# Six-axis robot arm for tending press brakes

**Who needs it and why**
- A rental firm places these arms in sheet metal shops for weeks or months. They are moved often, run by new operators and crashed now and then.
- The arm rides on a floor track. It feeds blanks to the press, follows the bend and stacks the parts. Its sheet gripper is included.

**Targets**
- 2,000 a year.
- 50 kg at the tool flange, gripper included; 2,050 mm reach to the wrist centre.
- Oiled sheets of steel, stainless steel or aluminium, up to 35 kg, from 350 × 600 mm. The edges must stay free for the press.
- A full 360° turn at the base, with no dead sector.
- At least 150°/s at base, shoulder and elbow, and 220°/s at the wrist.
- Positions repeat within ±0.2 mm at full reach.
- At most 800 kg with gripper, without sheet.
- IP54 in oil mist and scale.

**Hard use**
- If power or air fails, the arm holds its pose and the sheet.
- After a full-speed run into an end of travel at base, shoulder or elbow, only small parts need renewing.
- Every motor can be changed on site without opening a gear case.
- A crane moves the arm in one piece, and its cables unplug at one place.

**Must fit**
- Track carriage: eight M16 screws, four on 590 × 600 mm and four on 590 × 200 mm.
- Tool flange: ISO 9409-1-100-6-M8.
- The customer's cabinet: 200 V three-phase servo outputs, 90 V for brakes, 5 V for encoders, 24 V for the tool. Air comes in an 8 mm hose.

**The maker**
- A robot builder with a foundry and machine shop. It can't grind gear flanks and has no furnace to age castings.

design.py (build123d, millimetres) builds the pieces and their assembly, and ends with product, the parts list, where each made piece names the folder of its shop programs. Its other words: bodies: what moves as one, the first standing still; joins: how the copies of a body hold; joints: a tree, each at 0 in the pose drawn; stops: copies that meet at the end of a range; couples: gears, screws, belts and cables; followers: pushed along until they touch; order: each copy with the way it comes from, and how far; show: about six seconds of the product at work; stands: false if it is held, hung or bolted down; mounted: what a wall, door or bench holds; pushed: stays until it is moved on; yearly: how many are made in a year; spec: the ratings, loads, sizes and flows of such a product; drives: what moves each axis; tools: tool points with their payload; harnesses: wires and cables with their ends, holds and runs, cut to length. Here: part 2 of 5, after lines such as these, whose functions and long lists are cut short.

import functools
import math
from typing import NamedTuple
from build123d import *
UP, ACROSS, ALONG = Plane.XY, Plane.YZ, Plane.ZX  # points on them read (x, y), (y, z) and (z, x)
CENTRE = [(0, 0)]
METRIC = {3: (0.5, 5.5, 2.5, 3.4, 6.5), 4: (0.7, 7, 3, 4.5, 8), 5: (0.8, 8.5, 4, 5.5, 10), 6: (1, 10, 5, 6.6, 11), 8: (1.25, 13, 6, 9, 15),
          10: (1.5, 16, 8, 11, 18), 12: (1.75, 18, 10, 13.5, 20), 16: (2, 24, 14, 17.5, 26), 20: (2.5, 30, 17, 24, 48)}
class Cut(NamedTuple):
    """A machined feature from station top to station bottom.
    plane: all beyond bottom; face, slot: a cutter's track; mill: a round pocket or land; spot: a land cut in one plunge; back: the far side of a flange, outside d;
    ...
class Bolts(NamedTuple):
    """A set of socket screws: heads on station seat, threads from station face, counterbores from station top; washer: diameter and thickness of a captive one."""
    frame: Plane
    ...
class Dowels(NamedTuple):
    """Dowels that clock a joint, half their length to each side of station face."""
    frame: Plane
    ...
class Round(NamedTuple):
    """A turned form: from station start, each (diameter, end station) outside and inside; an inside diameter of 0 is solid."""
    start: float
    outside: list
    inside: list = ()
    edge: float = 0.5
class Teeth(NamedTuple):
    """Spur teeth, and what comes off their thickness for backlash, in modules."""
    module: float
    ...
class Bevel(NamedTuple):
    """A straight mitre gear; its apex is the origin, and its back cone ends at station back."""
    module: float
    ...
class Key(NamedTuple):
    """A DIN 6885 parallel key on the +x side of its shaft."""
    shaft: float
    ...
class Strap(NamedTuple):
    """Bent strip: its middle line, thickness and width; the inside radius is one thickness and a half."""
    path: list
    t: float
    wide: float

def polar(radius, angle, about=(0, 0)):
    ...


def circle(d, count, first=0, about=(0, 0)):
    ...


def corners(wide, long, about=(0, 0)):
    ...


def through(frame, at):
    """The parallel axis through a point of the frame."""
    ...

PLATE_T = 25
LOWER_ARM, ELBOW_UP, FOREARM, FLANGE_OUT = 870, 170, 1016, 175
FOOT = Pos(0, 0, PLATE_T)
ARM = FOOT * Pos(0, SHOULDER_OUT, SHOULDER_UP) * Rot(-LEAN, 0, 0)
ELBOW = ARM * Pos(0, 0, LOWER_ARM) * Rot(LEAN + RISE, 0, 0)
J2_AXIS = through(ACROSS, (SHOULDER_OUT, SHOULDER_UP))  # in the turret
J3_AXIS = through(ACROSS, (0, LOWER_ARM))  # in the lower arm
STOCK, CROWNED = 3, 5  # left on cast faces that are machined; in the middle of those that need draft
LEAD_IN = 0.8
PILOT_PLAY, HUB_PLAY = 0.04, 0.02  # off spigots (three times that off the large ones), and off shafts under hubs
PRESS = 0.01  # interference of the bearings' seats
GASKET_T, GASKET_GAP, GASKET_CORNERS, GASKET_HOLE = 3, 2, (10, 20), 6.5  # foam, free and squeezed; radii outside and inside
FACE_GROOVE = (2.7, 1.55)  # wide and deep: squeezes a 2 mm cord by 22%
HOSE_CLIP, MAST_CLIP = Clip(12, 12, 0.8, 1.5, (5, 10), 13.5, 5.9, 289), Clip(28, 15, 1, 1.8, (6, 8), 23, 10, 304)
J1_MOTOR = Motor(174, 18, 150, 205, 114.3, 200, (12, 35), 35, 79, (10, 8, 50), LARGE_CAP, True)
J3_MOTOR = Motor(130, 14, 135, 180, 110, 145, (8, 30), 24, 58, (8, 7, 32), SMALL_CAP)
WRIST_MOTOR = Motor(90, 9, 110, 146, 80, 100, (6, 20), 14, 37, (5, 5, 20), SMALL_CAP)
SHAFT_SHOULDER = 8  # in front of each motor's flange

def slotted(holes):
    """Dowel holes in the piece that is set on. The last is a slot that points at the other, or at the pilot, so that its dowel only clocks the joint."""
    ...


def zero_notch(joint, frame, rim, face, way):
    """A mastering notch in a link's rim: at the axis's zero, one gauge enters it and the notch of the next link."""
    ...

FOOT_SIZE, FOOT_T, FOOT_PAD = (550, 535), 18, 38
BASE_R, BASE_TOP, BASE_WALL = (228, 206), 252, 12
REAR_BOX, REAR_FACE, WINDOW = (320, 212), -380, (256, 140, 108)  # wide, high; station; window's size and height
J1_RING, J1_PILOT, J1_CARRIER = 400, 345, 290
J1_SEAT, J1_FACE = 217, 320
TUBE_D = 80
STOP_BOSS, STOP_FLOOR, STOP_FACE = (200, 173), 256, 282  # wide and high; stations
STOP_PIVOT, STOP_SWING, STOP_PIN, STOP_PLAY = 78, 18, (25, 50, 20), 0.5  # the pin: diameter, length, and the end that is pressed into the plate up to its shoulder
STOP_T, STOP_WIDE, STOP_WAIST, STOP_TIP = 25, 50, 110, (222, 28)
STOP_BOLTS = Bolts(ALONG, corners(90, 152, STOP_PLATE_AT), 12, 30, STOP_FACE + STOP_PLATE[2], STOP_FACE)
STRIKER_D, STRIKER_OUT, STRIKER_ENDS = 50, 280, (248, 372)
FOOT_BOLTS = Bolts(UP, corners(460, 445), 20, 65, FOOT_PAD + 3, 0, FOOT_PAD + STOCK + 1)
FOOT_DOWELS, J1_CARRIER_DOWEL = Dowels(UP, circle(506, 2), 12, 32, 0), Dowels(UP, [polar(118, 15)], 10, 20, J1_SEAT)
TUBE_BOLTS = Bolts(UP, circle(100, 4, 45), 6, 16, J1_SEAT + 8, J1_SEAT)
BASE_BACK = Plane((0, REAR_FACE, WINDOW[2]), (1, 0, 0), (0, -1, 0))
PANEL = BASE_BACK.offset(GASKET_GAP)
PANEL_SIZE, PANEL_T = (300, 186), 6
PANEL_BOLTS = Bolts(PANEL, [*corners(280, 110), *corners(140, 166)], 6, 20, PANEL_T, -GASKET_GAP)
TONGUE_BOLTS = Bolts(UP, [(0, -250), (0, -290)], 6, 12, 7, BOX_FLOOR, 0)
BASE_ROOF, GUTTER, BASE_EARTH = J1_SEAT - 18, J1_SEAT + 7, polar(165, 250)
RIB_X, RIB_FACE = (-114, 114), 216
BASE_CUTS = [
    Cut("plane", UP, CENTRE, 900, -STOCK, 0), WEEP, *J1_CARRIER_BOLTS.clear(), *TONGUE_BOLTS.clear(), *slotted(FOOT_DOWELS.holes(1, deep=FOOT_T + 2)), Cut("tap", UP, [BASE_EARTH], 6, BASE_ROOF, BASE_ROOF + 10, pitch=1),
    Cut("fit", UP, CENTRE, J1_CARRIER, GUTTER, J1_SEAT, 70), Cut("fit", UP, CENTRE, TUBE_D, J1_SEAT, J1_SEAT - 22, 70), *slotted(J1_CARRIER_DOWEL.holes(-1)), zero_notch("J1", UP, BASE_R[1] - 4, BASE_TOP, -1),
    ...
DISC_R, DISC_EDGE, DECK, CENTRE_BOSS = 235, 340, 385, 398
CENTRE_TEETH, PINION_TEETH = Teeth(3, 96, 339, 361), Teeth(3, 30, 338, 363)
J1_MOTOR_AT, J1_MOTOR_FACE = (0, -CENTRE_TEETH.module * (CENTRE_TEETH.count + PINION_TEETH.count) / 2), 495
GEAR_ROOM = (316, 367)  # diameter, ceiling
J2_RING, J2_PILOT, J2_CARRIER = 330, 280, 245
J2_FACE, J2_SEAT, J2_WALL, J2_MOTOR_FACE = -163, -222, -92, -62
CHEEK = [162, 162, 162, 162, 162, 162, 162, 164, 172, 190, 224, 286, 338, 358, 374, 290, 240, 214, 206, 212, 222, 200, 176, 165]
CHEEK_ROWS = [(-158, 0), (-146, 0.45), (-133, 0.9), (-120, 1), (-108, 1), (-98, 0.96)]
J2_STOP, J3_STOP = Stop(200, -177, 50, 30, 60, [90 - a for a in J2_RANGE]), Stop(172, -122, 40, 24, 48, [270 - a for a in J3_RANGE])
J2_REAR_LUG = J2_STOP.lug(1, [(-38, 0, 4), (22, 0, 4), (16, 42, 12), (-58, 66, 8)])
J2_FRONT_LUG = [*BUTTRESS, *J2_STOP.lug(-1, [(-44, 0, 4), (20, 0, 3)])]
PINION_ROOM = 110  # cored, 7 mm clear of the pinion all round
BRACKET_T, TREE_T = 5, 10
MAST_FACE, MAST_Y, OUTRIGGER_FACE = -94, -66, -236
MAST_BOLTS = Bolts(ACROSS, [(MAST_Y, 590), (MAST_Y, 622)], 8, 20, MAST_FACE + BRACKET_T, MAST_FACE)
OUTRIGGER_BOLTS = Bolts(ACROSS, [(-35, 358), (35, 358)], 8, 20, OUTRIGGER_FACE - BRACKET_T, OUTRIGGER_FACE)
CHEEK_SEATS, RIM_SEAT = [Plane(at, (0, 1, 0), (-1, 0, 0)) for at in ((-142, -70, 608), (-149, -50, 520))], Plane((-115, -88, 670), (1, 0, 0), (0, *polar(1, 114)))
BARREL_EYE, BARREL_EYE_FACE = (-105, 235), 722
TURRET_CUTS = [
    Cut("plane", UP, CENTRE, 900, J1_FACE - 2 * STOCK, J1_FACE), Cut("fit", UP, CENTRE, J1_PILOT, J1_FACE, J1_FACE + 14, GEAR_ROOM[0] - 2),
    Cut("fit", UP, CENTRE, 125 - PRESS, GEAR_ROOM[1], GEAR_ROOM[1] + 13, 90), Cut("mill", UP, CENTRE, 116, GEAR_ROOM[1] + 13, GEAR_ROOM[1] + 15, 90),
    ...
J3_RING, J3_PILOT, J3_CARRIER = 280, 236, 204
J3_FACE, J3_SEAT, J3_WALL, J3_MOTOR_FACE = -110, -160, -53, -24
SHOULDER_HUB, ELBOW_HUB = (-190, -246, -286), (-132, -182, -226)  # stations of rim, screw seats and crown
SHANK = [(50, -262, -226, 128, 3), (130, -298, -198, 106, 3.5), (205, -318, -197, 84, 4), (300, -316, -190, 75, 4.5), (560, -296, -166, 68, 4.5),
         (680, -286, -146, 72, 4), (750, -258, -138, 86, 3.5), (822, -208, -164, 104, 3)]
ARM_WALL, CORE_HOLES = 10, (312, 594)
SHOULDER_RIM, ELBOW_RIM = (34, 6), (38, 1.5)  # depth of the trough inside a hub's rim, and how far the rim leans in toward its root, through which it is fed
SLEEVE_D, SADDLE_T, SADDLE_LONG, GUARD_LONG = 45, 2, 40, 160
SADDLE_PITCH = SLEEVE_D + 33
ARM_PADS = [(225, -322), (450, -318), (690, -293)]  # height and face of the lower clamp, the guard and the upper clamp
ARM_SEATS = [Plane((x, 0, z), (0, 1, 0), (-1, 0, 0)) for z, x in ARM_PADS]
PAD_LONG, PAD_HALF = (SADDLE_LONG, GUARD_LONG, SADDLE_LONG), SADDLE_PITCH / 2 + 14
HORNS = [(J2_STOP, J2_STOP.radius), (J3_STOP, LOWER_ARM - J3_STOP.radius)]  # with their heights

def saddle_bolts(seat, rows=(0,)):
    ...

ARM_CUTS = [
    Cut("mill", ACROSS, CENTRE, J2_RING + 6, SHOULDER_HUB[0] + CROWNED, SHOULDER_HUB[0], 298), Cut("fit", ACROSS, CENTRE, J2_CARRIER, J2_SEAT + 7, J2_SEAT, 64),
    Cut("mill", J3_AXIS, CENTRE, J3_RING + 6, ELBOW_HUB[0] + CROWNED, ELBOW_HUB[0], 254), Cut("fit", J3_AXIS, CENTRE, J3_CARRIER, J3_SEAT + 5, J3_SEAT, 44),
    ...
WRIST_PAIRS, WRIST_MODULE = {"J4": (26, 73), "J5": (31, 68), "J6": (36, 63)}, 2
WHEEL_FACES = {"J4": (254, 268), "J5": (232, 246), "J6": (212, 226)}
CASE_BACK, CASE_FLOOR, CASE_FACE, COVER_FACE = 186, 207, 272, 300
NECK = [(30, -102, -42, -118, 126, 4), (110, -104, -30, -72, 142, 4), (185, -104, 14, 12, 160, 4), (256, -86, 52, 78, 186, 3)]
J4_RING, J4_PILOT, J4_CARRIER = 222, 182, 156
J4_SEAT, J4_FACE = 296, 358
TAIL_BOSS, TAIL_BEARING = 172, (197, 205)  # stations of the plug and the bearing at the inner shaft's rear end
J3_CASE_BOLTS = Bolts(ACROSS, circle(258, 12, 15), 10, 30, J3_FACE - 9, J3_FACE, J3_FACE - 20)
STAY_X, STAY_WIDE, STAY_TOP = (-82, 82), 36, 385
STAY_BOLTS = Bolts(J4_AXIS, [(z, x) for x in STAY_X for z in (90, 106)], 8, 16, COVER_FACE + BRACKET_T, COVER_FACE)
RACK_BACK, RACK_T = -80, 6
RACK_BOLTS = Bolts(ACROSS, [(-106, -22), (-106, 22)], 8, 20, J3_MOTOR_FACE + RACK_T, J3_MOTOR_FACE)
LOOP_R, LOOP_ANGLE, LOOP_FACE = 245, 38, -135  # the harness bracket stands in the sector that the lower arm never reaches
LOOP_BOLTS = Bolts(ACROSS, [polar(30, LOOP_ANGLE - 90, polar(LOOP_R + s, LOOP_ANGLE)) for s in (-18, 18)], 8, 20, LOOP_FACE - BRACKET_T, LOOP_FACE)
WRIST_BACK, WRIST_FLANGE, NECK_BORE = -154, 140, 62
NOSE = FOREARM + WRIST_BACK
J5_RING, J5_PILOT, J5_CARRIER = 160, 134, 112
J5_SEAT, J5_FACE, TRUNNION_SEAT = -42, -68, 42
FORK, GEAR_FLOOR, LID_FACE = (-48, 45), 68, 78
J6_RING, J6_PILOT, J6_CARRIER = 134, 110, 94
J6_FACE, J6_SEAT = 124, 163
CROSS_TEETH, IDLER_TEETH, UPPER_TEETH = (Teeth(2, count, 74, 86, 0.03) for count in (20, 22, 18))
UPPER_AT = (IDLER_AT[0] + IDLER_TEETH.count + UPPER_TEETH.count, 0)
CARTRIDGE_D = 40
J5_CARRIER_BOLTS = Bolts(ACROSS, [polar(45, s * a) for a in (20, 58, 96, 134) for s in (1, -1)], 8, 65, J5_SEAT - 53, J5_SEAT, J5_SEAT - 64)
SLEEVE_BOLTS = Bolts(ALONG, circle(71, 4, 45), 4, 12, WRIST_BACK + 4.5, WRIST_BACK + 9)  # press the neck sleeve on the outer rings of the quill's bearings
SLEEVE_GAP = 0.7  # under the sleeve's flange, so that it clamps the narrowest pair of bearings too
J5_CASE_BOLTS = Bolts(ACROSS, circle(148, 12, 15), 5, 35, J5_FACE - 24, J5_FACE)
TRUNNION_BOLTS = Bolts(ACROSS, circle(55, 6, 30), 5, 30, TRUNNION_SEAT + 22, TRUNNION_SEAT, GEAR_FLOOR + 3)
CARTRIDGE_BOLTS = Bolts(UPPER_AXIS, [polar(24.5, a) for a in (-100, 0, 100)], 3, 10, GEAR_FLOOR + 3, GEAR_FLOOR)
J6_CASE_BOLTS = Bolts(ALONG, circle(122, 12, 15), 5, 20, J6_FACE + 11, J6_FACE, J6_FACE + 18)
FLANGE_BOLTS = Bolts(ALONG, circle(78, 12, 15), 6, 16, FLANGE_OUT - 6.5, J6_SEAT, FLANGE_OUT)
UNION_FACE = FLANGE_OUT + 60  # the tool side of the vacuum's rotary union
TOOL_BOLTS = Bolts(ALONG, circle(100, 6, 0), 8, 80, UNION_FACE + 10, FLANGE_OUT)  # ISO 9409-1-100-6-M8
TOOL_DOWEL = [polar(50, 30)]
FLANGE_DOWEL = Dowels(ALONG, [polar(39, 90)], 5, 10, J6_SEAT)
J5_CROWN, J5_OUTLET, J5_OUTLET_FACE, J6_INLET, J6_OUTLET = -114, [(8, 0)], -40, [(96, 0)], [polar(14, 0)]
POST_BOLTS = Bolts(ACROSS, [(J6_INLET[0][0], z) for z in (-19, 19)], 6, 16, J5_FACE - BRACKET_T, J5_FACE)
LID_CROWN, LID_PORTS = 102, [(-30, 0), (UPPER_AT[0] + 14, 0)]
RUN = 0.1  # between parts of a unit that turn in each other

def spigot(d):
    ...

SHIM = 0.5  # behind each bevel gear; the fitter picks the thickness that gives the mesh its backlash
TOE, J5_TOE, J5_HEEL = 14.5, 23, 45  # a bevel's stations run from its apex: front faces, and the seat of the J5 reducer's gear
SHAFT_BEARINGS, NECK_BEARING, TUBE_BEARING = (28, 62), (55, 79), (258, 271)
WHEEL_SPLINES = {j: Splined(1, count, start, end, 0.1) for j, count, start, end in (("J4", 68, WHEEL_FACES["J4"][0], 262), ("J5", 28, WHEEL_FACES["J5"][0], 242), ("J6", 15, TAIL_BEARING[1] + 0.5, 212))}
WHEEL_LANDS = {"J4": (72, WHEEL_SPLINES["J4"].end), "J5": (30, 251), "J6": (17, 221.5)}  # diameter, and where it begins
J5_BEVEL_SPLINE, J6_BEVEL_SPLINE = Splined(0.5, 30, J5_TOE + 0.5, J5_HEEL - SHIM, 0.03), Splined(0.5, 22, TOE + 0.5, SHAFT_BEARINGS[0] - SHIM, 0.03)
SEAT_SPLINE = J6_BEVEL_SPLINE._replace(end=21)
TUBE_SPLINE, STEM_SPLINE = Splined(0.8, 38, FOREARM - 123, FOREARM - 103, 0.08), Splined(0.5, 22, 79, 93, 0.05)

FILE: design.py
J3_REDUCER = (Round(-152, [(J3_PILOT, J3_CASE_BOLTS.top), (J3_RING, J3_FACE), (spigot(J3_PILOT), -104), (231.2, -100), (spigot(J3_PILOT), -75)], [(J3_CARRIER + RUN, -132), (188 + RUN, -92), (J3_CARRIER + RUN, -75)]),
              Round(J3_SEAT, [(spigot(J3_CARRIER), -132 - RUN), (188, -92 + RUN), (spigot(J3_CARRIER), -57)], [(0, -154), (28 + RUN, -111), (44, -57)]),
              Round(-148, [(28, -110), (42, J3_MOTOR_FACE - SHAFT_SHOULDER)], [(15, -100), (9, -84), (J3_MOTOR.shaft, J3_MOTOR_FACE - SHAFT_SHOULDER)]))
J4_REDUCER = (Round(COVER_FACE + 3, [(190, 310), (J4_RING, J4_FACE), (spigot(J4_PILOT), 360), (178.8, 362.7), (spigot(J4_PILOT), 365)], [(J4_CARRIER + RUN, 318), (144 + RUN, 345), (J4_CARRIER + RUN, 362.5), (56 + RUN, 365)]),
              Round(J4_SEAT, [(spigot(J4_CARRIER), 318 - RUN), (144, 345 + RUN), (spigot(J4_CARRIER), 362)], [(76 + RUN, 340), (57, 362)]),
              Round(247, [(65, 251.4), (62, WHEEL_FACES["J4"][0]), (WHEEL_SPLINES["J4"].tips, WHEEL_SPLINES["J4"].end), (WHEEL_LANDS["J4"][0] - HUB_PLAY, WHEEL_FACES["J4"][1]), (76, 340 - RUN), (56, 365)],
                    [(55, TUBE_BEARING[0] - 2.1), (58, TUBE_BEARING[0]), (55, TUBE_BEARING[1]), (48, 365)]))
J5_REDUCER = (Round(-100, [(spigot(126), -96), (122.8, -93.3), (spigot(126), -86), (J5_RING, J5_FACE), (spigot(J5_PILOT), -63), (130.8, -60.3), (spigot(J5_PILOT), -49)], [(J5_CARRIER + RUN, -88), (108 + RUN, -62), (J5_CARRIER + RUN, -49)]),
              Round(J5_CARRIER_BOLTS.top, [(spigot(J5_CARRIER), -88 - RUN), (108, -62 + RUN), (spigot(J5_CARRIER), J5_SEAT)], [(0, -100), (38 + RUN, -57), (48, J5_SEAT)]),
              Round(-100 + RUN, [(38, -55), (24, -J5_HEEL), (J5_BEVEL_SPLINE.tips, -J5_BEVEL_SPLINE.start)]))
J6_REDUCER = (Round(113, [(spigot(J6_PILOT), 117), (106.8, 119.7), (spigot(J6_PILOT), J6_FACE), (J6_RING, J6_CASE_BOLTS.top), (J6_PILOT, 158)], [(J6_CARRIER + RUN, 124), (90 + RUN, 146), (J6_CARRIER + RUN, 158)]),
              Round(108, [(spigot(J6_CARRIER), 124 - RUN), (90, 146 + RUN), (spigot(J6_CARRIER), J6_SEAT)], [(26, 111), (20 + RUN, 148), (0, J6_SEAT)]),
              Round(UPPER_AT[0] + J6_BEVEL_SPLINE.start, [(J6_BEVEL_SPLINE.tips, UPPER_AT[0] + SHAFT_BEARINGS[0]), (20, 148 - RUN)]))
J2_INPUT_BOLT, J3_INPUT_BOLT = Bolts(UP, CENTRE, 10, 40, -160, -141), Bolts(UP, CENTRE, 8, 35, -100, -82)

# ---------------------------------------------------------------- Gears, shafts and sleeves
def tips(teeth):
    return teeth.module * (teeth.count + 2), teeth.end


def motor_key(motor):
    return Key(motor.shaft, *motor.key, -(motor.reach + SHAFT_SHOULDER) / 2)


CABLE_TUBE = Round(200, [(spigot(TUBE_D), J1_SEAT), (116, TUBE_BOLTS.seat), (TUBE_D, 410)], [(70, 410)], 1.5)
COLLAR = (CABLE_TUBE.inside[0][0] + 2, 32, 12)  # outside, bore and height of the slit foam ring that closes the tube round the harness; the slit is drawn shut
CENTRE_GEAR_BOLTS = Bolts(UP, circle(126, 6), 8, 20, CENTRE_TEETH.start + 12, CENTRE_TEETH.start)
CENTRE_GEAR = Round(CENTRE_TEETH.start, [tips(CENTRE_TEETH)], [(106, CENTRE_GEAR_BOLTS.seat), (260, CENTRE_TEETH.end)])
J1_PINION = Round(PINION_TEETH.start, [tips(PINION_TEETH), (62, J1_MOTOR_FACE - SHAFT_SHOULDER)], [(46, 415), (J1_MOTOR.shaft, J1_MOTOR_FACE - SHAFT_SHOULDER)])
WHEEL_TEETH = {j: Teeth(WRIST_MODULE, WRIST_PAIRS[j][1], a, b) for j, (a, b) in WHEEL_FACES.items()}
WHEELS = {j: Round(start, outside, [(WHEEL_SPLINES[j].bore, step), (WHEEL_LANDS[j][0], outside[-1][1])], 0.3) for j, start, outside, step in (
    ("J4", WHEEL_FACES["J4"][0], [tips(WHEEL_TEETH["J4"])], WHEEL_SPLINES["J4"].end - 0.5),
    ("J5", WHEEL_FACES["J5"][0], [tips(WHEEL_TEETH["J5"]), (38, TUBE_BEARING[0])], WHEEL_SPLINES["J5"].end),
    ("J6", TAIL_BEARING[1], [(19.5, TAIL_BEARING[1] + 2), (26, WHEEL_FACES["J6"][0]), tips(WHEEL_TEETH["J6"])], WHEEL_LANDS["J6"][1]))}
WRIST_PINION_TEETH = {j: Teeth(WRIST_MODULE, WRIST_PAIRS[j][0], a - 1, b + 1) for j, (a, b) in WHEEL_FACES.items()}
PINION_SEAT = CASE_BACK + WRIST_MOTOR.reach + 1
WRIST_PINIONS = {j: Round(CASE_BACK + SHAFT_SHOULDER, [(30, t.start), tips(t)], [(WRIST_MOTOR.shaft, PINION_SEAT), (20, t.end)]) for j, t in WRIST_PINION_TEETH.items()}
MIDDLE_TUBE = Round(228, [(25, 230.7), (23.9, WHEEL_SPLINES["J5"].start), (WHEEL_SPLINES["J5"].tips, WHEEL_SPLINES["J5"].end), (WHEEL_SPLINES["J5"].neck, WHEEL_LANDS["J5"][1]),
                          (WHEEL_LANDS["J5"][0] - HUB_PLAY, TUBE_BEARING[0] - 1), (29, TUBE_BEARING[0] + 0.5), (30 + PRESS, TUBE_BEARING[1]), (34, TUBE_SPLINE.start - 9), (TUBE_SPLINE.neck, TUBE_SPLINE.start), (TUBE_SPLINE.tips, TUBE_SPLINE.end)], [(21, TUBE_SPLINE.end)])
SHAFT_NOSE, SOCKET_DEEP = FOREARM - STEM_SPLINE.start, (16, 24)  # the inner shaft's socket: splined, and bored on for the chips
INNER_SHAFT = Round(TAIL_BEARING[0] + 0.5, [(12, WHEEL_SPLINES["J6"].start), (WHEEL_SPLINES["J6"].tips, WHEEL_SPLINES["J6"].end), (WHEEL_SPLINES["J6"].neck, WHEEL_LANDS["J6"][1]),
                                            (WHEEL_LANDS["J6"][0] - HUB_PLAY, WHEEL_FACES["J6"][1] + 2), (18, SHAFT_NOSE)], [(0, SHAFT_NOSE - SOCKET_DEEP[1]), (STEM_SPLINE.bore, SHAFT_NOSE)])
NECK_SLEEVE = Round(NOSE - 7, [(spigot(NECK_BORE), FOREARM + SLEEVE_BOLTS.seat), (80, FOREARM + SLEEVE_BOLTS.face - SLEEVE_GAP), (spigot(NECK_BORE), FOREARM - NECK_BEARING[1])], [(54, FOREARM - NECK_BEARING[1])])
NECK_SLEEVE_CUTS = SLEEVE_BOLTS._replace(frame=UP.offset(FOREARM)).clear()
# The bevels come from a gear maker as lapped pairs, with hard teeth and soft hubs
BEVEL_DEPTH, BEVEL_PLAY = (1, 1.2), 0.04  # addendum and dedendum, in modules; off each gear's teeth
QUILL_COLLAR, QUILL_SOCKET, QUILL_THREAD = 50, (100, 125), (40, 1.5, NECK_BEARING[1] + 2, NECK_BEARING[1] + 12)
QUILL_PIN = Dowels(ACROSS, [(0, 44)], 5, 12, 17)
J5_BEVEL = Bevel(2, 26, 8.5, 29, Round(J5_TOE, [(46, J5_HEEL - SHIM)], [(J5_BEVEL_SPLINE.bore, J5_HEEL - SHIM)]))
QUILL_BEVEL = J5_BEVEL._replace(hub=Round(J5_TOE, [(46, QUILL_COLLAR)], [(28 - PRESS, QUILL_COLLAR)]))
J6_BEVEL = Bevel(1.5, 24, 7, 21, Round(TOE, [(22, J6_BEVEL_SPLINE.end)], [(J6_BEVEL_SPLINE.bore, J6_BEVEL_SPLINE.end - 1.5), (12.2, J6_BEVEL_SPLINE.end)], 0.3))
J5_QUILL = Round(SHAFT_BEARINGS[0] + 8, [(28 + 3 * PRESS, QUILL_COLLAR), (46, NECK_BEARING[0] - SHIM), (40 + PRESS, NECK_BEARING[1] - 1.5), (37.5, QUILL_THREAD[2]), QUILL_THREAD[::3], (37.5, QUILL_SOCKET[1])],
                 [(24, 39), (22, SHAFT_BEARINGS[1]), (28 - PRESS, SHAFT_BEARINGS[1] + 8), (TUBE_SPLINE.bore, 90), (32.5, QUILL_SOCKET[0]), (TUBE_SPLINE.bore, QUILL_SOCKET[1])])
QUILL_CUTS = [Cut("ream", QUILL_PIN.frame, QUILL_PIN.points, QUILL_PIN.d, 23, 9)]
# The nut clamps shim and inner rings on the quill's collar, which gives the pair of bearings its preload; a set screw locks it, and a hook spanner takes its holes
QUILL_NUT = Round(NECK_BEARING[1], [(47, NECK_BEARING[1] + 1), (52, NECK_BEARING[1] + 11)], [(QUILL_THREAD[0], NECK_BEARING[1] + 11)])
NUT_SIDES = [Plane((0, 0, NECK_BEARING[1] + 6), (0, 0, 1), (*polar(1, a), 0)) for a in range(0, 360, 90)]
QUILL_NUT_CUTS = [Cut("tap", NUT_SIDES[0], CENTRE, 4, 26, 18, pitch=0.7), *(Cut("drill", side, CENTRE, 4, 26, 23) for side in NUT_SIDES[1:])]
# On each J6 shaft an end screw clamps bevel, shim, inner rings and spacer against a collar
JOURNAL = [(SEAT_SPLINE.tips, SEAT_SPLINE.end), (SEAT_SPLINE.neck, SHAFT_BEARINGS[0] - 1), (12, SHAFT_BEARINGS[1] + 8)]
J6_BEVEL_SHAFT = Round(SEAT_SPLINE.start, [*JOURNAL, (16, 72), (STEM_SPLINE.neck, STEM_SPLINE.start), (STEM_SPLINE.tips, STEM_SPLINE.end)])
SPACER = Round(SHAFT_BEARINGS[0] + 8, [(16, SHAFT_BEARINGS[1])], [(12.2, SHAFT_BEARINGS[1])], 0.3)
CARTRIDGE = Round(SHAFT_BEARINGS[0], [(spigot(CARTRIDGE_D), GEAR_FLOOR), (56, CARTRIDGE_BOLTS.seat)], [(28 - PRESS, SPACER.start), (24, SHAFT_BEARINGS[1]), (28 - PRESS, CARTRIDGE_BOLTS.seat)])
TRUNNION = CARTRIDGE._replace(outside=[(spigot(CARTRIDGE_D), TRUNNION_SEAT), (70 + PRESS, GEAR_FLOOR), (75, TRUNNION_BOLTS.top)])
CROSS_GEAR, UPPER_GEAR = (Round(SEAT_SPLINE.start, [*JOURNAL, (17, t.start), tips(t)]) for t in (CROSS_TEETH, UPPER_TEETH))
IDLER = Round(IDLER_TEETH.start, [tips(IDLER_TEETH)], [(18 - 2 * PRESS, IDLER_TEETH.end)])
IDLER_PIN = Round(IDLER_TEETH.start - 2.2, [(22, IDLER_TEETH.start - 0.2), (12, IDLER_TEETH.end + 0.2), (10.04, LID_CROWN)], edge=0.3)
J5_COVER = [(0, J5_CROWN), (56, J5_CROWN), (68, -104), (68, J5_CASE_BOLTS.seat), (J5_RING / 2 - 1, J5_CASE_BOLTS.seat), (J5_RING / 2, -91), (J5_RING / 2, -86), (63.8, -86), (63, -86.8), (63, -102), (57, J5_CROWN + 6), (0, J5_CROWN + 6)]
J5_COVER_CUTS = [*J5_CASE_BOLTS.own.clear(), Cut("tap", UP, CENTRE, 10, J5_CROWN, J5_CROWN + 8, pitch=1)]
TOOL_FLANGE = Round(J6_SEAT - 3, [(spigot(125), FLANGE_OUT)], [(J6_CARRIER, J6_SEAT), (40, FLANGE_OUT - 6), (63, FLANGE_OUT)])  # ISO 9409-1-100-6-M8
TOOL_FLANGE_CUTS = [*FLANGE_BOLTS.own.clear(), Cut("tap", UP, TOOL_BOLTS.points, 8, FLANGE_OUT, J6_SEAT - 6, pitch=1.25), Cut("ream", UP, TOOL_DOWEL, 8, FLANGE_OUT, FLANGE_OUT - 7),
                    *slotted(FLANGE_DOWEL.holes(1, UP)), zero_notch("J6", UP, 64, FLANGE_OUT, -1)]
STRIKER = Round(STRIKER_ENDS[0], [(STRIKER_D + 0.05, STRIKER_ENDS[1])], edge=2)
PIVOT_PIN = Round(STOP_BOLTS.seat - STOP_PIN[1] + RUN, [(STOP_PIN[0] - RUN, STOP_FACE), (STOP_PIN[2] + 0.05, STOP_BOLTS.seat)], edge=1)


def end_thread(at, way, d=5, deep=13):
    return Cut("tap", UP, CENTRE, d, at, at - way * deep, pitch=METRIC[d][0])


INNER_SHAFT_CUTS, JOURNAL_CUTS = [end_thread(INNER_SHAFT.start, -1)], [end_thread(SEAT_SPLINE.start, -1)]
J5_INPUT_THREAD, J6_INPUT_THREAD = end_thread(-J5_BEVEL_SPLINE.start, 1), end_thread(J6_REDUCER[2].start, -1)

# ---------------------------------------------------------------- Plates, brackets and equipment
PLATE_SIZE = (640, 660)
PLATE_CUTS = [*FOOT_BOLTS.tapped(PLATE_T), FOOT_DOWELS.holes(-1), Cut("drill", UP, [*corners(590, 600), *corners(590, 200)], 18, 0, -PLATE_T)]
STOP_CUTS = [Cut("ream", UP, CENTRE, STOP_PIN[0], STOP_T, -1)]
STOP_PLATE_CUTS = [*STOP_BOLTS.own.clear(), Cut("ream", UP, [(STOP_PIVOT, 0)], STOP_PIN[2], STOP_BOLTS.seat, STOP_FACE - 1)]
STOP = through(ALONG, (STOP_PIVOT, 0)).offset(STOP_FLOOR + STOP_PLAY)
BATTERY_AT, AIR_AT = (64, 8), (108, -52)  # on the connector plate
SOCKETS = {"Signal": ((-102, 0), 103), "Power": ((-26, 0), 130)}  # place and screw pitch of the size 16B and 24B housings, with room for their hoods' levers
POWER_FIELDS = [(34, 16, 2, 2), (0, 9, 2, 4), (-35, 5, 4, 6)]  # the modules of 70, 40 and 10 A: middle, pitch, columns and rows
SOCKET_BOLTS = Bolts(PANEL, [p for at, pitch in SOCKETS.values() for p in corners(32, pitch, at)], 4, 10, PANEL_T + 4, PANEL_T)
BATTERY_BOLTS = Bolts(PANEL, corners(40, 90, BATTERY_AT), 4, 10, PANEL_T + 4, PANEL_T)
BOARD_SIZE, BOARD_T, STANDOFF = (110, 76), 1.6, 12
BOARD_HOLES = corners(100, 66)
ENCODER_BOARD = Plane(PANEL.from_local_coords((*BATTERY_AT, -STANDOFF)), (-1, 0, 0), (0, 1, 0))
PANEL_CUTS = [*PANEL_BOLTS.own.clear(), *SOCKET_BOLTS.own.tapped(), *BATTERY_BOLTS.own.tapped(), Cut("tap", UP, corners(100, 66, BATTERY_AT), 3, 0, PANEL_T + 1, pitch=0.5),
              Cut("drill", UP, [AIR_AT], 18.2, PANEL_T, 0), Cut("drill", UP, [(BATTERY_AT[0], -22)], 10, PANEL_T, 0)]
SADDLE = Strap([(s * u, v) for s in (-1, 1) for u, v in [(SLEEVE_D / 2 + 1, SLEEVE_D + 1), (SLEEVE_D / 2 + 1, 1), (SADDLE_PITCH / 2 + 10, 1)][::s]], SADDLE_T, SADDLE_LONG)
SIDE = Plane.XZ
OUTRIGGER_OUT, OUTRIGGER_LOW = -381, 309
OUTRIGGER = Strap([(OUTRIGGER_FACE - BRACKET_T / 2, 376), (OUTRIGGER_FACE - BRACKET_T / 2, OUTRIGGER_LOW), (OUTRIGGER_OUT - BRACKET_T / 2, OUTRIGGER_LOW), (OUTRIGGER_OUT - BRACKET_T / 2, 482)], BRACKET_T, 104)
OUTRIGGER_SEAT = Plane((OUTRIGGER_OUT, -10, 424), (0, *polar(1, 110)), (1, 0, 0))
MAST_SHELF, MAST_X, MAST_GRIP = 674, -MAST_CLIP.up - BRACKET_T / 2, 645
MAST = Strap([(MAST_FACE + BRACKET_T / 2, 576), (MAST_FACE + BRACKET_T / 2, MAST_SHELF), (MAST_X, MAST_SHELF), (MAST_X, MAST_GRIP - 12)], BRACKET_T, 62)
MAST_SEAT = through(ACROSS, (MAST_Y + MAST_CLIP.out, MAST_GRIP)).offset(-MAST_CLIP.up)
TREE_Y, TREE_TIES = -338, (470, 610)  # the post that holds the sleeve upright behind the J1 motor
LOOP = Plane((0, *polar(LOOP_R, LOOP_ANGLE)), (1, 0, 0), (0, *polar(-1, LOOP_ANGLE)))
LOOP_BRACKET = Strap([(LOOP_FACE - BRACKET_T / 2, -44), (LOOP_FACE - BRACKET_T / 2, -BRACKET_T / 2), (-322, -BRACKET_T / 2)], BRACKET_T, 64)
LOOP_SEAT = Plane(Plane((-268, *polar(LOOP_R, LOOP_ANGLE)), (1, 0, 0), LOOP.y_dir).location * Rot(0, 0, -30))
SADDLE_SEATS = [(FOOT, OUTRIGGER_SEAT), (ARM, ARM_SEATS[0]), (ARM, ARM_SEATS[2]), (ELBOW, LOOP_SEAT)]
RACK = Plane((0, RACK_BACK, 0), (1, 0, 0), (0, -1, 0))
BOX_AT, BOX_SIZE, BOX_T, BOX_LIP = (132, 75), (240, 240, 100), 1.5, 20
VALVES_AT, VALVES_SIZE = (10, 294), (220, 70, 72)
RACK_LOW, RACK_STEP = -68, (205, 220)
RACK_OUTLINE = [(J3_MOTOR_FACE + 2.5 * RACK_T, RACK_LOW, 5), (256, RACK_LOW, 5), (256, RACK_STEP[1], 5), (140, RACK_STEP[1], 10), (140, STAY_TOP - 8, 10), (-116, STAY_TOP - 8, 10), (-116, RACK_STEP[0] + 40, 10), (J3_MOTOR_FACE + 2.5 * RACK_T, RACK_STEP[0] - 40, 10)]
RACK_EAR = Strap([(20, RACK_BACK + RACK_T / 2), (J3_MOTOR_FACE + RACK_T / 2, RACK_BACK + RACK_T / 2), (J3_MOTOR_FACE + RACK_T / 2, -120)], RACK_T, 76)
STAY = Strap([(COVER_FACE + BRACKET_T / 2, ELBOW_UP + 80), (COVER_FACE + BRACKET_T / 2, STAY_TOP), (RACK_BACK + RACK_T + BRACKET_T / 2, STAY_TOP), (RACK_BACK + RACK_T + BRACKET_T / 2, STAY_TOP - 45)], BRACKET_T, STAY_WIDE)
STAY_END_BOLTS = Bolts(RACK, [(x, STAY_TOP - 30) for x in STAY_X], 5, 12, 0, -RACK_T)
BOX_BOLTS = Bolts(RACK, corners(160, BOX_SIZE[1] + 24, BOX_AT), 5, 10, GASKET_GAP + BOX_T, 0)
CONNECTOR_GASKET = (PANEL_SIZE, WINDOW[:2], PANEL_BOLTS.points)  # outside, window and holes
VALVE_BOX_GASKET = ((BOX_SIZE[0] + 6, BOX_SIZE[1] + 2 * BOX_LIP), (BOX_SIZE[0] - 20, BOX_SIZE[1] - 20), [(x - BOX_AT[0], y - BOX_AT[1]) for x, y in BOX_BOLTS.points])
VALVE_BOLTS = Bolts(RACK, corners(VALVES_SIZE[0] - 16, VALVES_SIZE[1] + 12, VALVES_AT), 5, 10, 4, 0)
TOOL_BOARD = through(RACK, (BOX_AT[0], 60)).offset(STANDOFF)
GLANDS_AT = [(222, 150), (180, 165)]
RACK_CUTS = [*RACK_BOLTS.clear(), *STAY_END_BOLTS.clear(), *BOX_BOLTS.tapped(), *VALVE_BOLTS.tapped(), Cut("tap", TOOL_BOARD, BOARD_HOLES, 3, -STANDOFF, -STANDOFF - RACK_T - 1, pitch=0.5),
             Cut("tap", RACK, GLANDS_AT, 16, 0, -RACK_T - 3, pitch=1.5)]


def board_bolts(frame):
    return Bolts(frame, BOARD_HOLES, 3, 6, BOARD_T, 0)


# ---------------------------------------------------------------- Gripper
GRIPPER_FACE, GRIPPER_PLATE, GRIPPER_T = 325, (190, 216), 10
GRIPPER_BODY = Round(UNION_FACE - 4, [(spigot(63), UNION_FACE), (150, GRIPPER_FACE)], [(50, TOOL_BOLTS.seat), (126, GRIPPER_FACE)], 1)
GRIPPER_BOLTS = Bolts(ALONG, circle(138, 8, 22.5), 6, 25, GRIPPER_FACE + GRIPPER_T, GRIPPER_FACE)
GRIPPER_BODY_CUTS = [Cut("drill", UP, TOOL_BOLTS.points, 9, UNION_FACE, TOOL_BOLTS.seat + 1), *slotted(Cut("ream", UP, TOOL_DOWEL, 8, UNION_FACE, UNION_FACE + 11)), *GRIPPER_BOLTS.own.tapped()]
RAIL_SIZE, RAIL_EDGE, RAIL_AT, GALLERY, CUP_D, CUP_PITCH = (24, 36, 450), 2, (-82, 82), 23, 125, 130
# Eight treaded cups for oiled sheet hold 3,840 N in pull, 3,360 N in shear and 530 N m in twist. A 42 kg sheet pulls with 412 N, and shears with 1,306 N when J1 stops at peak torque:
# together half of what they hold. A flow valve in each stem shuts off a cup that lies open
CUPS_AT = [(0, (k - 1.5) * CUP_PITCH) for k in range(4)]
G14, G14_PITCH, G14_CORE = 13.16, 1.337, 11.8  # G1/4 pipe thread
RAIL_TOP, STEM_LONG, RAIL_FEED, PUSH_IN_HIGH = GRIPPER_FACE + GRIPPER_T, 48, 142, 26
RAIL_BOLTS = Bolts(ALONG, corners(2 * RAIL_AT[1], 190), 6, 20, GRIPPER_FACE, RAIL_TOP)
RAIL_CUTS = [Cut("tap", UP, [(0, x) for _, x in RAIL_BOLTS.points[1:3]], 6, 0, 12, pitch=1), Cut("tap", UP, CUPS_AT, G14, RAIL_SIZE[1], GALLERY - 5, pitch=G14_PITCH),
             Cut("tap", UP, [(0, RAIL_FEED)], G14, 0, GALLERY + 5, pitch=G14_PITCH), *(Cut("tap", ALONG, [(GALLERY, 0)], G14, s * RAIL_SIZE[2] / 2, s * (RAIL_SIZE[2] / 2 - 13), pitch=G14_PITCH) for s in (-1, 1))]
GRIPPER_PLATE_CUTS = [*GRIPPER_BOLTS.own.clear(), *RAIL_BOLTS.own.clear(), Cut("drill", UP, CENTRE, 120, GRIPPER_FACE, RAIL_TOP)]
# The vacuum crosses J6 in a rotary union, so that its hose follows J4 and J5 only. The hub has ISO 9409-1-100-6-M8 on both sides; the ring's two pins straddle the hose post
UNION_RING = Round(FLANGE_OUT + 3, [(170, 205)], [(140 + RUN, 186), (150, 196), (140 + RUN, 205)], 1)
UNION_HUB = Round(FLANGE_OUT - 4, [(spigot(63), FLANGE_OUT), (144, UNION_RING.start - RUN), (140, 205 + RUN), (156, UNION_FACE)], [(52, UNION_FACE - 6), (63, UNION_FACE)])
UNION_INLET = Plane((0, -84, 191), (0, 0, 1), (0, -1, 0))
UNION_OUTLETS = [Plane((*polar(77, a), 221), (0, 0, 1), (*polar(1, a), 0)) for a in (120, 300)]
UNION_PORTS = [Cut("tap", port, CENTRE, G14, 0, -10, pitch=G14_PITCH) for port in (UNION_INLET, *UNION_OUTLETS)]
UNION_LANDS = [Cut("mill", port.frame, CENTRE, 24, 1, 0) for port in UNION_PORTS]
UNION_HUB_CUTS = [*TOOL_BOLTS.own.clear(), Cut("ream", UP, TOOL_DOWEL, 8.05, FLANGE_OUT, FLANGE_OUT + 11), Cut("ream", UP, TOOL_DOWEL, 8, UNION_FACE, UNION_FACE - 7), *UNION_LANDS[1:], *UNION_PORTS[1:],
                  Cut("drill", UP, circle(124, 2, 120), 8, 187, 225), *(Cut("drill", port, [(-30, 0)], 7, 0, -15) for port in UNION_OUTLETS)]
POST_SEAT = through(ALONG, (HOSE_CLIP.out, -158)).offset(UNION_RING.start - 1)
POST = Strap([(J5_FACE - BRACKET_T / 2, J5_RING / 2 + 2), *((x, POST_SEAT.origin.Y - BRACKET_T / 2) for x in (J5_FACE - BRACKET_T / 2, POST_SEAT.origin.X - 10))], BRACKET_T, 56)
UNION_PIN = (8, 22)
UNION_PINS = [(s * ((POST.wide + UNION_PIN[0]) / 2 + RUN), POST.path[0][0]) for s in (-1, 1)]
TONGUE_CUTS = TONGUE_BOLTS.tapped()
MAST_CUTS = [*MAST_BOLTS.clear(), *MAST_CLIP.bolt(MAST_SEAT).tapped()]
OUTRIGGER_CUTS = [*OUTRIGGER_BOLTS.clear(), Cut("drill", ACROSS, OUTRIGGER_BOLTS.points, 18, OUTRIGGER_OUT - BRACKET_T, OUTRIGGER_OUT), *saddle_bolts(OUTRIGGER_SEAT).tapped()]

LOOP_CUTS = [*LOOP_BOLTS.clear(), *saddle_bolts(LOOP_SEAT).tapped()]
STAY_TIE = 230
STAY_CUTS = [*STAY_BOLTS._replace(points=[(z, 0) for z, _ in STAY_BOLTS.points[:2]]).clear(), *STAY_END_BOLTS._replace(points=[(0, STAY_TOP - 30)]).tapped()]
POST_CUTS = [*POST_BOLTS.clear(), *HOSE_CLIP.bolt(POST_SEAT).tapped(), Cut("drill", ACROSS, J6_INLET, 18, POST_BOLTS.seat, J5_FACE + 1)]


# ---------------------------------------------------------------- Features
def figure(points):
    """A closed outline through (u, v) or (u, v, corner radius)."""
    with BuildSketch() as outline:
        with BuildLine():
            Polyline(*[p[:2] for p in points], close=True)
        make_face()
        for r, z, radius in (p for p in points if len(p) == 3):
            fillet(outline.vertices().sort_by_distance((r, z))[0], radius)
    return outline.sketch


def spin(points, frame=UP, mode=Mode.ADD):
    """Revolves an outline of (radius, station) about the frame's axis."""
    revolve(Plane(frame.origin, frame.x_dir, -frame.y_dir) * figure(points), Axis(frame.origin, frame.z_dir), mode=mode)


def prism(sketch, frame, start, end, draft=0, mode=Mode.ADD):
    """Extrudes a sketch between two stations, narrowing by the draft."""
    extrude(frame.offset(start) * sketch, abs(end - start), dir=frame.z_dir * (end - start), taper=draft, mode=mode)


def discs(points, d):
    with BuildSketch() as outline:
        with Locations(*points):
            Circle(d / 2)
    return outline.sketch


def oblong(wide, long, radius=0, at=CENTRE):
    with BuildSketch() as outline:
        with Locations(*at):
            RectangleRounded(wide, long, radius) if radius else Rectangle(wide, long)
    return outline.sketch


def octagon(flats, radius=0):
    with BuildSketch() as outline:
        RegularPolygon(flats / 2, 8, major_radius=False, rotation=22.5)
        if radius:
            fillet(outline.vertices(), radius)
    return outline.sketch


def track(points, d):
    """What a cutter sweeps from point to point."""
    with BuildSketch() as outline:
        for a, b in zip(points, points[1:]):
            with Locations(((a[0] + b[0]) / 2, (a[1] + b[1]) / 2)):
                SlotCenterToCenter(math.dist(a, b), d, rotation=math.degrees(math.atan2(b[1] - a[1], b[0] - a[0])))
    return outline.sketch


def belt(wheels, grow=0):
    """The outline stretched round circles (centre, radius), listed anticlockwise."""
    wheels = [(c, r + grow) for c, r in wheels]
    normals = [math.degrees(math.atan2(b[1] - a[1], b[0] - a[0]) - math.acos((ra - rb) / math.dist(a, b))) for (a, ra), (b, rb) in zip(wheels, wheels[1:] + wheels[:1])]
    with BuildSketch() as outline:
        with BuildLine():
            for k, (c, r) in enumerate(wheels):
                before, after, (next_c, next_r) = normals[k - 1], normals[k], wheels[(k + 1) % len(wheels)]
                CenterArc(c, r, before, (after - before) % 360)
                Line(polar(r, after, c), polar(next_r, after, next_c))
        make_face()
    return outline.sketch


def boss(frame, at, d, start, end, draft=3, edge=3):
    """A round cast boss with draft and a rounded edge."""
    spin([(0, start), (d / 2 + abs(end - start) * math.tan(math.radians(draft)), start), (d / 2, end, edge), (0, end)], through(frame, at))


def ridge(middle, look, pull, r):
    """Drafts a face that stands square to the parting, from the line through its middle."""
    drop = r * math.tan(math.radians(1.2))
    prism(figure([(0, 0), (-drop, r), (1, r), (1, -r), (-drop, -r)]), Plane(middle, look, Vector(look).cross(Vector(pull))), -r, r, mode=Mode.SUBTRACT)


def section(frame, z, u0, u1, v0, v1, fullness, draft=0):
    """A rounded-square section: fullness 2 is an ellipse, 6 nearly a rectangle; draft: the slope of its u sides from their middle."""
    points = []
    for k in range(32):
        c, s = polar(1, k * 360 / 32)
        reach = (abs(c) ** fullness + abs(s) ** fullness) ** (-1 / fullness)
        u, v = (u1 - u0) / 2 * c * reach, (v1 - v0) / 2 * s * reach
        points.append(frame.from_local_coords(((u0 + u1) / 2 + u - draft * abs(v) * c, (v0 + v1) / 2 + v, z)))
    return Wire([Edge.make_spline(points, periodic=True, parameters=list(range(33)))])


def even(rows, count):
    """Rows at even steps on curves through the given ones that never overshoot them."""
    rates = [[(v - u) / (b[0] - a[0]) for u, v in zip(a, b)] for a, b in zip(rows, rows[1:])]
    slopes = [rates[0], *([2 * p * q / (p + q) if p * q > 0 else 0 for p, q in zip(a, b)] for a, b in zip(rates, rates[1:])), rates[-1]]
    out = []
    for i in range(count):
        z = rows[0][0] + (rows[-1][0] - rows[0][0]) * i / (count - 1)
        k = max(j for j in range(len(rows) - 1) if j == 0 or rows[j][0] < z)
        h = rows[k + 1][0] - rows[k][0]
        t = (z - rows[k][0]) / h
        out.append([(1 + 2 * t) * (1 - t) ** 2 * a + t * (1 - t) ** 2 * h * p + t * t * (3 - 2 * t) * b + t * t * (t - 1) * h * q for a, b, p, q in zip(rows[k], rows[k + 1], slopes[k], slopes[k + 1])])
    return out


def cutter(cut):
    """The room that one hole, pocket or seat takes, about its own axis."""
    r, way = cut.d / 2, 1 if cut.top > cut.bottom else -1
    mouth = cut.top + way * 0.5
    side = [(r, mouth), (r, cut.bottom)]
    if cut.kind in ("fit", "lead"):
        side = [(r + LEAD_IN + 0.5, mouth), (r, cut.top - way * LEAD_IN), (r, cut.bottom)]
    if cut.kind == "tap":
        side += [(r - cut.pitch / 2, cut.bottom), (r - cut.pitch / 2, cut.bottom - way * 2 * cut.pitch)]
    if cut.kind == "ream":
        side += [(r - 0.04, cut.bottom - way)]
    with BuildPart() as room:
        spin([(0, mouth), *side, (0, side[-1][1])])
    return room.part


def machine(cuts):
    for cut in cuts:
        beyond = cut.top + math.copysign(0.5, cut.top - cut.bottom)
        if cut.kind == "plane":
            prism(oblong(cut.d, cut.d, at=cut.points), cut.frame, cut.bottom, beyond, mode=Mode.SUBTRACT)
        elif cut.kind == "back":
            turn(Round(cut.top, [(cut.d + 50, cut.bottom)], [(cut.d, cut.bottom)], 0), cut.frame, Mode.SUBTRACT)
        elif cut.kind == "groove":
            turn(Round(beyond, [(cut.d + FACE_GROOVE[0], cut.bottom)], [(cut.d - FACE_GROOVE[0], cut.bottom)], 0), through(cut.frame, *cut.points), Mode.SUBTRACT)
        elif cut.kind in ("face", "slot", "pinslot"):
            prism(track(cut.points, cut.d), cut.frame, cut.bottom, beyond, mode=Mode.SUBTRACT)
        else:
            room = cutter(cut)
            with Locations(*[cut.frame.location * Pos(*p) for p in cut.points]):
                add(room, mode=Mode.SUBTRACT)


def blend(part, radius):
    """Fillets the edges along which the last feature met the body."""
    fillet(part.edges(Select.NEW), radius)


def profile(form):
    """The (radius, station) outline of a turned form, anticlockwise, with its outside corners chamfered."""
    sides = []
    for steps in (form.outside, form.inside or [(0, form.outside[-1][1])]):
        starts = [form.start, *(end for _, end in steps)]
        sides.append([(d / 2, z) for (d, end), start in zip(steps, starts) for z in (start, end)])
    sharp, points = sides[0] + sides[1][::-1], []
    for k, b in enumerate(sharp):
        a, c = sharp[k - 1], sharp[(k + 1) % len(sharp)]
        size = min(form.edge, math.dist(a, b) / 2.5, math.dist(b, c) / 2.5)
        if b[0] > 0 and size >= 0.3 and (b[0] - a[0]) * (c[1] - b[1]) > (b[1] - a[1]) * (c[0] - b[0]):
            points += [tuple(v + (w - v) * size / math.dist(b, end) for v, w in zip(b, end)) for end in (a, c)]
        else:
            points.append(b)
    return points


def turn(form, frame=UP, mode=Mode.ADD):
    spin(profile(form), frame, mode)


# ---------------------------------------------------------------- Castings: the skin, the cored room, and the machined piece
@functools.cache
def base_skin():
    with BuildPart() as skin:
        prism(oblong(REAR_BOX[0], 290, 14, [(0, REAR_FACE - 6 + 145)]), UP, -STOCK, REAR_BOX[1], 1.1)
        prism(oblong(2 * RIB_X[1] + 40, 70, 12, [(0, RIB_FACE - 35)]), UP, -STOCK, 145, 1.1)
        fillet([e for e in skin.edges() if e.center().Z > 140], 7)
        prism(oblong(STOP_BOSS[0], 130, 12, [(0, STOP_FACE + 5.5 - 65)]), UP, -STOCK, STOP_BOSS[1], 1.1)
        spin([(0, -STOCK), (BASE_R[0], -STOCK), (BASE_R[0] - 9.5, 120, 10000), (BASE_R[1], BASE_TOP, 8), (J1_PILOT / 2 + 8, BASE_TOP, 3), (J1_PILOT / 2 + 6, GUTTER, 3), (0, GUTTER)], UP.rotated((0, 0, 180)))
        blend(skin, 6)
        prism(oblong(*FOOT_SIZE, 45), UP, -STOCK, FOOT_T, 3)
        blend(skin, 3)
        for x, y in FOOT_BOLTS.points:
            prism(track([(x, y), (0.55 * x, (0.55 if y > 0 else 0.75) * y)], 84), UP, 0, FOOT_PAD + STOCK, 6)
        prism(oblong(400, 400), BASE_BACK, 0, 10, mode=Mode.SUBTRACT)
    return skin.part


@functools.cache
def base_room():
    inner, roof = [r - BASE_WALL for r in BASE_R], BASE_ROOF
    with BuildPart() as room:
        prism(oblong(REAR_BOX[0] - 30, REAR_BOX[1] - 28, 14, [(0, -3)]), BASE_BACK, -20, -250)
        prism(discs(CENTRE, J1_CARRIER + 20), UP, 0, BASE_TOP, mode=Mode.SUBTRACT)
        spin([(0, -30), (inner[0] - 2, -30), (inner[0], -STOCK), (inner[1] + 4, roof, 16), (146, roof, 8), (138, roof - 24, 8), (98, roof - 24, 8), (90, roof, 8), (36, roof), (34, 260), (0, 260)])
        prism(oblong(STOP_BOSS[0] - 30, 100, 16, [(0, STOP_FLOOR - 27 - 50)]), UP, -30, STOP_BOSS[1] - 23)
        prism(oblong(*WINDOW[:2], 20), BASE_BACK, 40, -30)
    return room.part


def make_base():
    with BuildPart() as base:
        add(base_skin())
        add(base_room(), mode=Mode.SUBTRACT)
        machine(BASE_CUTS)
    return base.part


@functools.cache
def turret_skin():
    sections = [Wire([Edge.make_spline([J2_AXIS.from_local_coords((*polar(CHEEK[0] + share * (r - CHEEK[0]), 15 * k), x)) for k, r in enumerate(CHEEK)], periodic=True, parameters=list(range(len(CHEEK) + 1)))])
                for x, share in even(CHEEK_ROWS, 11)]
    pedestal, low = through(UP, J1_MOTOR_AT), J1_FACE - STOCK
    with BuildPart() as skin:
        add(Solid.make_loft(sections))
        spin([(0, low), (J1_RING / 2 + 4, low), (DISC_R, DISC_EDGE), (DISC_R - 2, DECK, 18), (84, DECK, 6), (76, CENTRE_BOSS, 5), (0, CENTRE_BOSS)])
        spin([(0, J2_FACE - STOCK), (J2_RING / 2, J2_FACE - STOCK), (J2_RING / 2 + 1, -84, 12), (144, J2_MOTOR_FACE + STOCK), (0, J2_MOTOR_FACE + STOCK)], J2_AXIS)
        spin([(0, low), (68, low), (70, DISC_EDGE), (67, J1_MOTOR_FACE - 42, 20), (84, J1_MOTOR_FACE - 20), (0, J1_MOTOR_FACE - 20)], pedestal)
        blend(skin, 6)
        prism(oblong(J1_MOTOR.square + 2, J1_MOTOR.square + 2, 18), pedestal, J1_MOTOR_FACE - 22, J1_MOTOR_FACE + STOCK)
        spin([(0, low), (43, low), (44.5, DISC_EDGE), (43, DECK + 2, 12), (0, DECK + 2)], through(UP, (0, -STRIKER_OUT)))
        boss(UP, BARREL_EYE, 44, BARREL_EYE_FACE - 42, BARREL_EYE_FACE + STOCK)
        blend(skin, 6)
        boss(RIM_SEAT, (0, 0), 28, -20, 0)
        for lug in (J2_FRONT_LUG, J2_REAR_LUG):
            prism(figure(lug), J2_AXIS, -108, J2_STOP.station - J2_STOP.d / 2 - 1)
        blend(skin, 4)
        prism(figure([(-160, 410, 16), (20, 410, 16), (-42, 500, 30), (-46, 536, 14), (-124, 536, 16)]), ACROSS, -96, -112, 8, Mode.SUBTRACT)
        prism(track(MAST_BOLTS.points, 54), ACROSS, MAST_FACE - 10, MAST_FACE, 5)
        prism(oblong(40, 124, 6, [(OUTRIGGER_FACE - CROWNED + 20, 0)]), UP, DISC_EDGE, DECK - 8, 2)
    return skin.part


@functools.cache
def turret_room():
    with BuildPart() as room:
        spin([(0, 280), (GEAR_ROOM[0] / 2 - 2, 280), (GEAR_ROOM[0] / 2, J1_FACE), (GEAR_ROOM[0] / 2, GEAR_ROOM[1], 4), (46, GEAR_ROOM[1]), (46, 390), (43, 390), (42, 420), (0, 420)])
        spin([(0, 333), (PINION_ROOM / 2, 333, 3), (PINION_ROOM / 2, J1_MOTOR_FACE - 12), (52, J1_MOTOR_FACE - 9), (52, 530), (0, 530)], through(UP, J1_MOTOR_AT))
        spin([(0, -200), (136, -200), (136, J2_FACE + 43), (128, J2_FACE + 43), (128, J2_WALL, 4), (53, J2_WALL), (53, -40), (0, -40)], J2_AXIS)
    return room.part


def make_turret():
    with BuildPart() as turret:
        add(turret_skin())
        add(turret_room(), mode=Mode.SUBTRACT)
        machine(TURRET_CUTS)
    return turret.part


def shank(wall=0, low=0, high=LOWER_ARM):
    return Solid.make_loft([section(UP, z, outer + wall, inner - wall, wall - half, half - wall, full, 0.04) for z, outer, inner, half, full in even(SHANK, 24) if low < z < high])


@functools.cache
def lower_arm_skin():
    with BuildPart() as skin:
        for (z, x), long in zip(ARM_PADS, PAD_LONG):
            for side in (-1, 1):
                prism(oblong(long + 16, 44, 5, [(z, x - CROWNED + 22)]), ALONG, 0, side * PAD_HALF, 1.5)
        fillet([e for face in skin.faces().filter_by(Axis.Y) for e in face.edges()], 3)
        add(shank())
        for frame, ring, (rim, _, crown) in ((ACROSS, J2_RING, SHOULDER_HUB), (J3_AXIS, J3_RING, ELBOW_HUB)):
            spin([(0, rim + CROWNED), (ring / 2, rim + CROWNED), (ring / 2 - 3, crown + 20, 26), (24, crown, 260), (0, crown)], frame)
            blend(skin, 8)
            ridge(frame.offset(rim + CROWNED).origin, (1, 0, 0), (0, 1, 0), ring / 2 + 1)
        for stop, z in HORNS:
            for side in (-1, 1):
                prism(oblong(stop.d + 18, 56, 4, [(z, stop.station + stop.d / 2 - 27)]), ALONG, 0, side * stop.thick / 2, 1.5)
    return skin.part


@functools.cache
def lower_arm_room():
    with BuildPart() as room:
        add(shank(ARM_WALL, 170, 730))
        for stop, z in HORNS:
            spin([(0, -16), (44, -16), (36, -42, 6), (0, -42)], through(ACROSS, (0, z)).offset(stop.station), Mode.SUBTRACT)
        for z in CORE_HOLES:
            prism(discs([(0, z)], 46), ACROSS, -230, -130)
            ridge((-130, 0, z), (1, 0, 0), (0, 1, 0), 25)
        for frame, pilot, carrier, rim, floor, middle, (trough, lean) in ((ACROSS, J2_PILOT, J2_CARRIER, SHOULDER_HUB[0], J2_SEAT + 7, 34, SHOULDER_RIM), (J3_AXIS, J3_PILOT, J3_CARRIER, ELBOW_HUB[0], J3_SEAT + 5, 24, ELBOW_RIM)):
            wall, seat, deep = pilot / 2 + 10, carrier / 2 + 5, floor - trough
            spin([(0, rim + 25), (wall, rim + 25), (wall, rim + CROWNED), (wall - lean, deep, 6), (seat + 2, deep, 6), (seat, floor), (middle, floor), (middle - 2, deep - 14, 10), (0, deep - 14)], frame)
            ridge(frame.offset(rim + 25).origin, (1, 0, 0), (0, 1, 0), wall + 1)
    return room.part


def make_lower_arm():
    with BuildPart() as arm:
        add(lower_arm_skin())
        add(lower_arm_room(), mode=Mode.SUBTRACT)
        machine(ARM_CUTS)
    return arm.part


def neck(wall=0):
    return Solid.make_loft([section(ALONG, y, low + wall, high - wall, left + wall, right - wall, full) for y, left, right, low, high, full in even(NECK, 10)])
